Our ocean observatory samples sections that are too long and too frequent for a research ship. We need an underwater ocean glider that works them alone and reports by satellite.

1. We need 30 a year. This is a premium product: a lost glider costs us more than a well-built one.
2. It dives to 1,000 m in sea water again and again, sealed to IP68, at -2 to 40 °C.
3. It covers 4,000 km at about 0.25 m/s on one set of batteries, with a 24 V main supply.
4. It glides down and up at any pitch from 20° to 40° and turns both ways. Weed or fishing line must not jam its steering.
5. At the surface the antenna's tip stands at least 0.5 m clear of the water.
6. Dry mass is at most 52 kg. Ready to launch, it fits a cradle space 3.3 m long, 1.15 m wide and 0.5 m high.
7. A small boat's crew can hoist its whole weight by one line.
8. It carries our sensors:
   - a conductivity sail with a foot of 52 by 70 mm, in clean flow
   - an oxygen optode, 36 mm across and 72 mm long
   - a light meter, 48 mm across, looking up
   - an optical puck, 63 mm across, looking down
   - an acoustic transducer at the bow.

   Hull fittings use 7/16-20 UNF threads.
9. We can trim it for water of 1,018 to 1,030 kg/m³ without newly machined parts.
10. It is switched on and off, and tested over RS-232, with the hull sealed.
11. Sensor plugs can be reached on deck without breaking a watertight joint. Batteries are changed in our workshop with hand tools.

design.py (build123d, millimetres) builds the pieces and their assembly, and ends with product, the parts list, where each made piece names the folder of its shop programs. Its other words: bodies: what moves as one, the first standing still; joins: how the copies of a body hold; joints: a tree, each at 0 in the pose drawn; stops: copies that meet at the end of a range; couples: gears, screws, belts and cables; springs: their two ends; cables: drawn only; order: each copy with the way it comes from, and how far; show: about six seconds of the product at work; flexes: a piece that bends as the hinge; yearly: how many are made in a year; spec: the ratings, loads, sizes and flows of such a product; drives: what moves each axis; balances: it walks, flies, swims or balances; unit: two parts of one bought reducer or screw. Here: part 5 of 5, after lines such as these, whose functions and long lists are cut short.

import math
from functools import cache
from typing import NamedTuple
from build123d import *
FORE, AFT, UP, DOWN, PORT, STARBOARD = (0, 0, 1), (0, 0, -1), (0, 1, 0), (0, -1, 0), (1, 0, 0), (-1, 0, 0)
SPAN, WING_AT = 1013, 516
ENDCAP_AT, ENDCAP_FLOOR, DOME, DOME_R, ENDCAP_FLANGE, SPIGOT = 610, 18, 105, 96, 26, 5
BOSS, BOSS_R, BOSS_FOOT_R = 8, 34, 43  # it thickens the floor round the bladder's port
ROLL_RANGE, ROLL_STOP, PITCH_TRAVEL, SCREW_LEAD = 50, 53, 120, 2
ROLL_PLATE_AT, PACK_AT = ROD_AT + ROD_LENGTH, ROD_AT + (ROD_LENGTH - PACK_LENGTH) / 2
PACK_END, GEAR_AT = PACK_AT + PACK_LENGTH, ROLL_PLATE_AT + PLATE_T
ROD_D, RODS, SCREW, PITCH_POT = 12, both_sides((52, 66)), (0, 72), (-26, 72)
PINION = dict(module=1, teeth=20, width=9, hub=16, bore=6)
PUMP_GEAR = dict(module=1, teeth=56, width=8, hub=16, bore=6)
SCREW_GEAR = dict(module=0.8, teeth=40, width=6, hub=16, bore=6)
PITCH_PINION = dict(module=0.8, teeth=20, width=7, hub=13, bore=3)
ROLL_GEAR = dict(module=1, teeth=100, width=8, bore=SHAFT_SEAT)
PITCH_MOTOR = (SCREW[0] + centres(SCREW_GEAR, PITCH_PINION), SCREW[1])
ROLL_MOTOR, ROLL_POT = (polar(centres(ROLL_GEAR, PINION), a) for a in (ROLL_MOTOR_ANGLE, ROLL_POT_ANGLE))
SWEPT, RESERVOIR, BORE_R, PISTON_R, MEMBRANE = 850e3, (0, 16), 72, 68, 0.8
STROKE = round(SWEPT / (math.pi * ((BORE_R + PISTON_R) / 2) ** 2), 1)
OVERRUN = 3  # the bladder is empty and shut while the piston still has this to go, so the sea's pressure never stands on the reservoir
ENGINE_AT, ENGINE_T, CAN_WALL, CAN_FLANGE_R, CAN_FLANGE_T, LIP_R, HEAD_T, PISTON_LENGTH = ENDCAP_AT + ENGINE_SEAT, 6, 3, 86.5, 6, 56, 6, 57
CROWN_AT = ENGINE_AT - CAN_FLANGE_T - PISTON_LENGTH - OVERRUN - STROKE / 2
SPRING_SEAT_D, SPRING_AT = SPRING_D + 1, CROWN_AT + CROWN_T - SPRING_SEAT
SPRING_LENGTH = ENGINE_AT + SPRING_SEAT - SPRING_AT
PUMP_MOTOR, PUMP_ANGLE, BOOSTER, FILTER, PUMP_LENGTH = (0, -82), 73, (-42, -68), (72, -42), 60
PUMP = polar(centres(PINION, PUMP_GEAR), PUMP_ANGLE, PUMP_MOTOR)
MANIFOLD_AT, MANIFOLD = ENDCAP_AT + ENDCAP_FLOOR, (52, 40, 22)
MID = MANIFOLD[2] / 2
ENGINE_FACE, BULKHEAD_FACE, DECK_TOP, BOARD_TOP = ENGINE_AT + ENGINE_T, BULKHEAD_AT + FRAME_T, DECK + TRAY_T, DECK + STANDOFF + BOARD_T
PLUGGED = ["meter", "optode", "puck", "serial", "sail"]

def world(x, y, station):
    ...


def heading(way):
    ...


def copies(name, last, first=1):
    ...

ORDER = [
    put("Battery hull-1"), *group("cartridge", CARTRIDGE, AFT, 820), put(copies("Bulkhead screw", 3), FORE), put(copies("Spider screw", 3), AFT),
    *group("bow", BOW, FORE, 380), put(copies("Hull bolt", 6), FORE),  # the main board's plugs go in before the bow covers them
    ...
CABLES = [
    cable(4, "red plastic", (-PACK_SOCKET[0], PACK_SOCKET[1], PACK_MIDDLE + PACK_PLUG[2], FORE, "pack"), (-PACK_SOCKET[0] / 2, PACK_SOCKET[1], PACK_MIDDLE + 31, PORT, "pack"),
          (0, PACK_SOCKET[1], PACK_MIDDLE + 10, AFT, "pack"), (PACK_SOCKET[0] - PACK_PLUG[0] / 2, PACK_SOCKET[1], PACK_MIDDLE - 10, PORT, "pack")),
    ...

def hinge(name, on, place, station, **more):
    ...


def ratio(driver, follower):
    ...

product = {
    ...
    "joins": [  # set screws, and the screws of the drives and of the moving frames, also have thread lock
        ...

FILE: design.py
        # the plugs are keyed, pushed on by hand and held by their locking sleeves
        ["Optode plug-1", "Oxygen optode-1", "press"], *[[f"Cable plug-{k + 1}", f"Bulkhead connector-{k + 1}", "press"] for k in range(len(PLUGGED))],
        ["Antenna plug-1", "Antenna connector-1", "press"], ["Serial plug-1", "Serial socket-1", "press"], *[[f"Pack plug-{k}", f"Battery pack 24 V-{k}", "press"] for k in (1, 2)],

        ["Roll bearing outer ring-1", "Bulkhead-1", "press"], ["Roll bearing outer ring-2", "Aft spider-1", "press"], ["Screw bearing outer ring-1", "Fore roll plate-1", "press"],
        ["Screw bearing outer ring-2", "Aft roll plate-1", "press"], ["Stop pin-1", "Roll gear-1", "press"],
        *[[n, "Roll shaft-1", "press"] for n in copies("Buffer ring", 2)],  # rubber rings that are only slid on, and cannot leave the shaft
        ["Shaft bush-1", "Fore pack plate-1", "snap"], ["Shaft bush-2", "Aft pack plate-1", "snap"], *[[n, "Fore pack plate-1", "snap"] for n in copies("Rod bush", 2)],
        *[[n, "Piston-1", "press"] for n in copies("Level potentiometer slider", 2)],
        ["Oil line-1", "Main pump-1", "crimp"], ["Oil line-1", "Oil filter-1", "crimp"],  # compression fittings, whose ferrules bite the tube
        # standoffs and nuts are self-clinching
        *[[n, "Engine plate-1", "press"] for n in copies("Aft board standoff", 4)], *[[n, "Electronics tray-1", "press"] for n in copies("Main board standoff", 6) + copies("Clinch nut", 2)]],
    "joints": [
        {**hinge("roll", "hull", (0, 0), ROLL_PLATE_AT, range=[-ROLL_RANGE, ROLL_RANGE]), "moves": "roll frame"},
        {"name": "pitch", "type": "slide", "on": "roll frame", "moves": "pack", "at": world(0, 0, PACK_END), "axis": heading(FORE), "range": [-PITCH_TRAVEL / 2, PITCH_TRAVEL / 2]},
        {"name": "buoyancy", "type": "slide", "on": "hull", "moves": "piston", "at": world(*RESERVOIR, CROWN_AT), "axis": heading(FORE), "range": [-STROKE / 2, STROKE / 2 + OVERRUN],
         "flexes": "Rolling diaphragm-1"},
        hinge("pump", "hull", PUMP, ENGINE_AT), hinge("pump rotor", "hull", PUMP_MOTOR, ENGINE_AT), hinge("roll rotor", "hull", ROLL_MOTOR, BULKHEAD_FACE),
        hinge("roll sensor", "hull", ROLL_POT, BULKHEAD_FACE), hinge("ball screw", "roll frame", SCREW, ROLL_PLATE_AT), hinge("pitch rotor", "roll frame", PITCH_MOTOR, ROLL_PLATE_AT)],
    "stops": [{"joint": "pitch", "at": PITCH_TRAVEL / 2, "between": ["Shaft bush-1", "Buffer ring-1"]}, {"joint": "pitch", "at": -PITCH_TRAVEL / 2, "between": ["Shaft bush-2", "Buffer ring-2"]},
              # aft, the diaphragm lies between the piston's crown and the cylinder's head
              {"joint": "buoyancy", "at": STROKE / 2 + OVERRUN, "between": ["Piston-1", "Reservoir bonnet-1"]}, {"joint": "buoyancy", "at": -STROKE / 2, "between": ["Piston-1", "Reservoir cylinder-1"]}],
    "springs": [{"copy": "Piston spring-1", "from": ["hull", world(*RESERVOIR, SPRING_AT + SPRING_LENGTH)], "to": ["piston", world(*RESERVOIR, SPRING_AT)]}],
    "couples": [
        {"follows": "roll rotor", "drive": "roll", "ratio": ratio(ROLL_GEAR, PINION), "between": ["Pinion-1", "Roll gear-1"]},
        {"follows": "roll sensor", "drive": "roll", "ratio": ratio(ROLL_GEAR, PINION), "between": ["Pinion-2", "Roll gear-1"]},
        {"follows": "ball screw", "drive": "pitch", "ratio": -360 / SCREW_LEAD, "between": ["Ball screw-1", "Ball nut-1"], "unit": True},
        {"follows": "pitch rotor", "drive": "ball screw", "ratio": ratio(SCREW_GEAR, PITCH_PINION), "between": ["Pitch pinion-1", "Screw gear-1"]},
        {"follows": "pump rotor", "drive": "pump", "ratio": ratio(PUMP_GEAR, PINION), "between": ["Pinion-3", "Pump gear-1"]}],
    "drives": [
        {"joint": "roll", "by": ["Roll gearmotor-1", "Roll gearmotor shaft-1"], "rated": 5.5, "peak": 8, "speed": 10, "brake": True},
        {"joint": "pitch", "by": ["Pitch gearmotor-1", "Pitch gearmotor shaft-1"], "rated": 300, "peak": 500, "speed": 5, "brake": True},
        {"joint": "pump", "by": ["Pump motor-1", "Pump motor shaft-1"], "rated": 0.4, "peak": 0.8, "speed": 12000},
        # the piston has no motor of its own: with the valve open the sea and the hull's vacuum of 0.35 bar drive oil in against the spring, at 1.5 cm3/s or more,
        # and the pump takes it out again
        {"joint": "buoyancy", "by": ["Rolling diaphragm-1", "Piston-1"], "rated": 475, "peak": 475, "speed": 0.1}],
    "cables": CABLES,
    "order": ORDER,
    "show": [{"move": {"buoyancy": STROKE / 2, "pitch": PITCH_TRAVEL / 2}, "seconds": 1.5}, {"move": {"roll": 40}, "seconds": 0.8}, {"move": {"roll": -40}, "seconds": 1.2},
             {"move": {"roll": 0, "buoyancy": -STROKE / 2, "pitch": -PITCH_TRAVEL / 2, "pump": 1440}, "seconds": 2}, {"move": {"buoyancy": 0, "pitch": 0}, "seconds": 1}],
    "balances": True,
    "spec": {"grams": 52000, "depth_m": 1000, "volts": 24, "ip": 68, "celsius": [-2, 40], "size": [SPAN, None, None],
             "flows": [{"of": "oil", "bar": 100, "in": world(MANIFOLD[0] / 2 + 20, 0, MANIFOLD_AT + MID), "out": world(0, 0, ENDCAP_AT - BOSS - 10), "bore": 2.5}]},
}
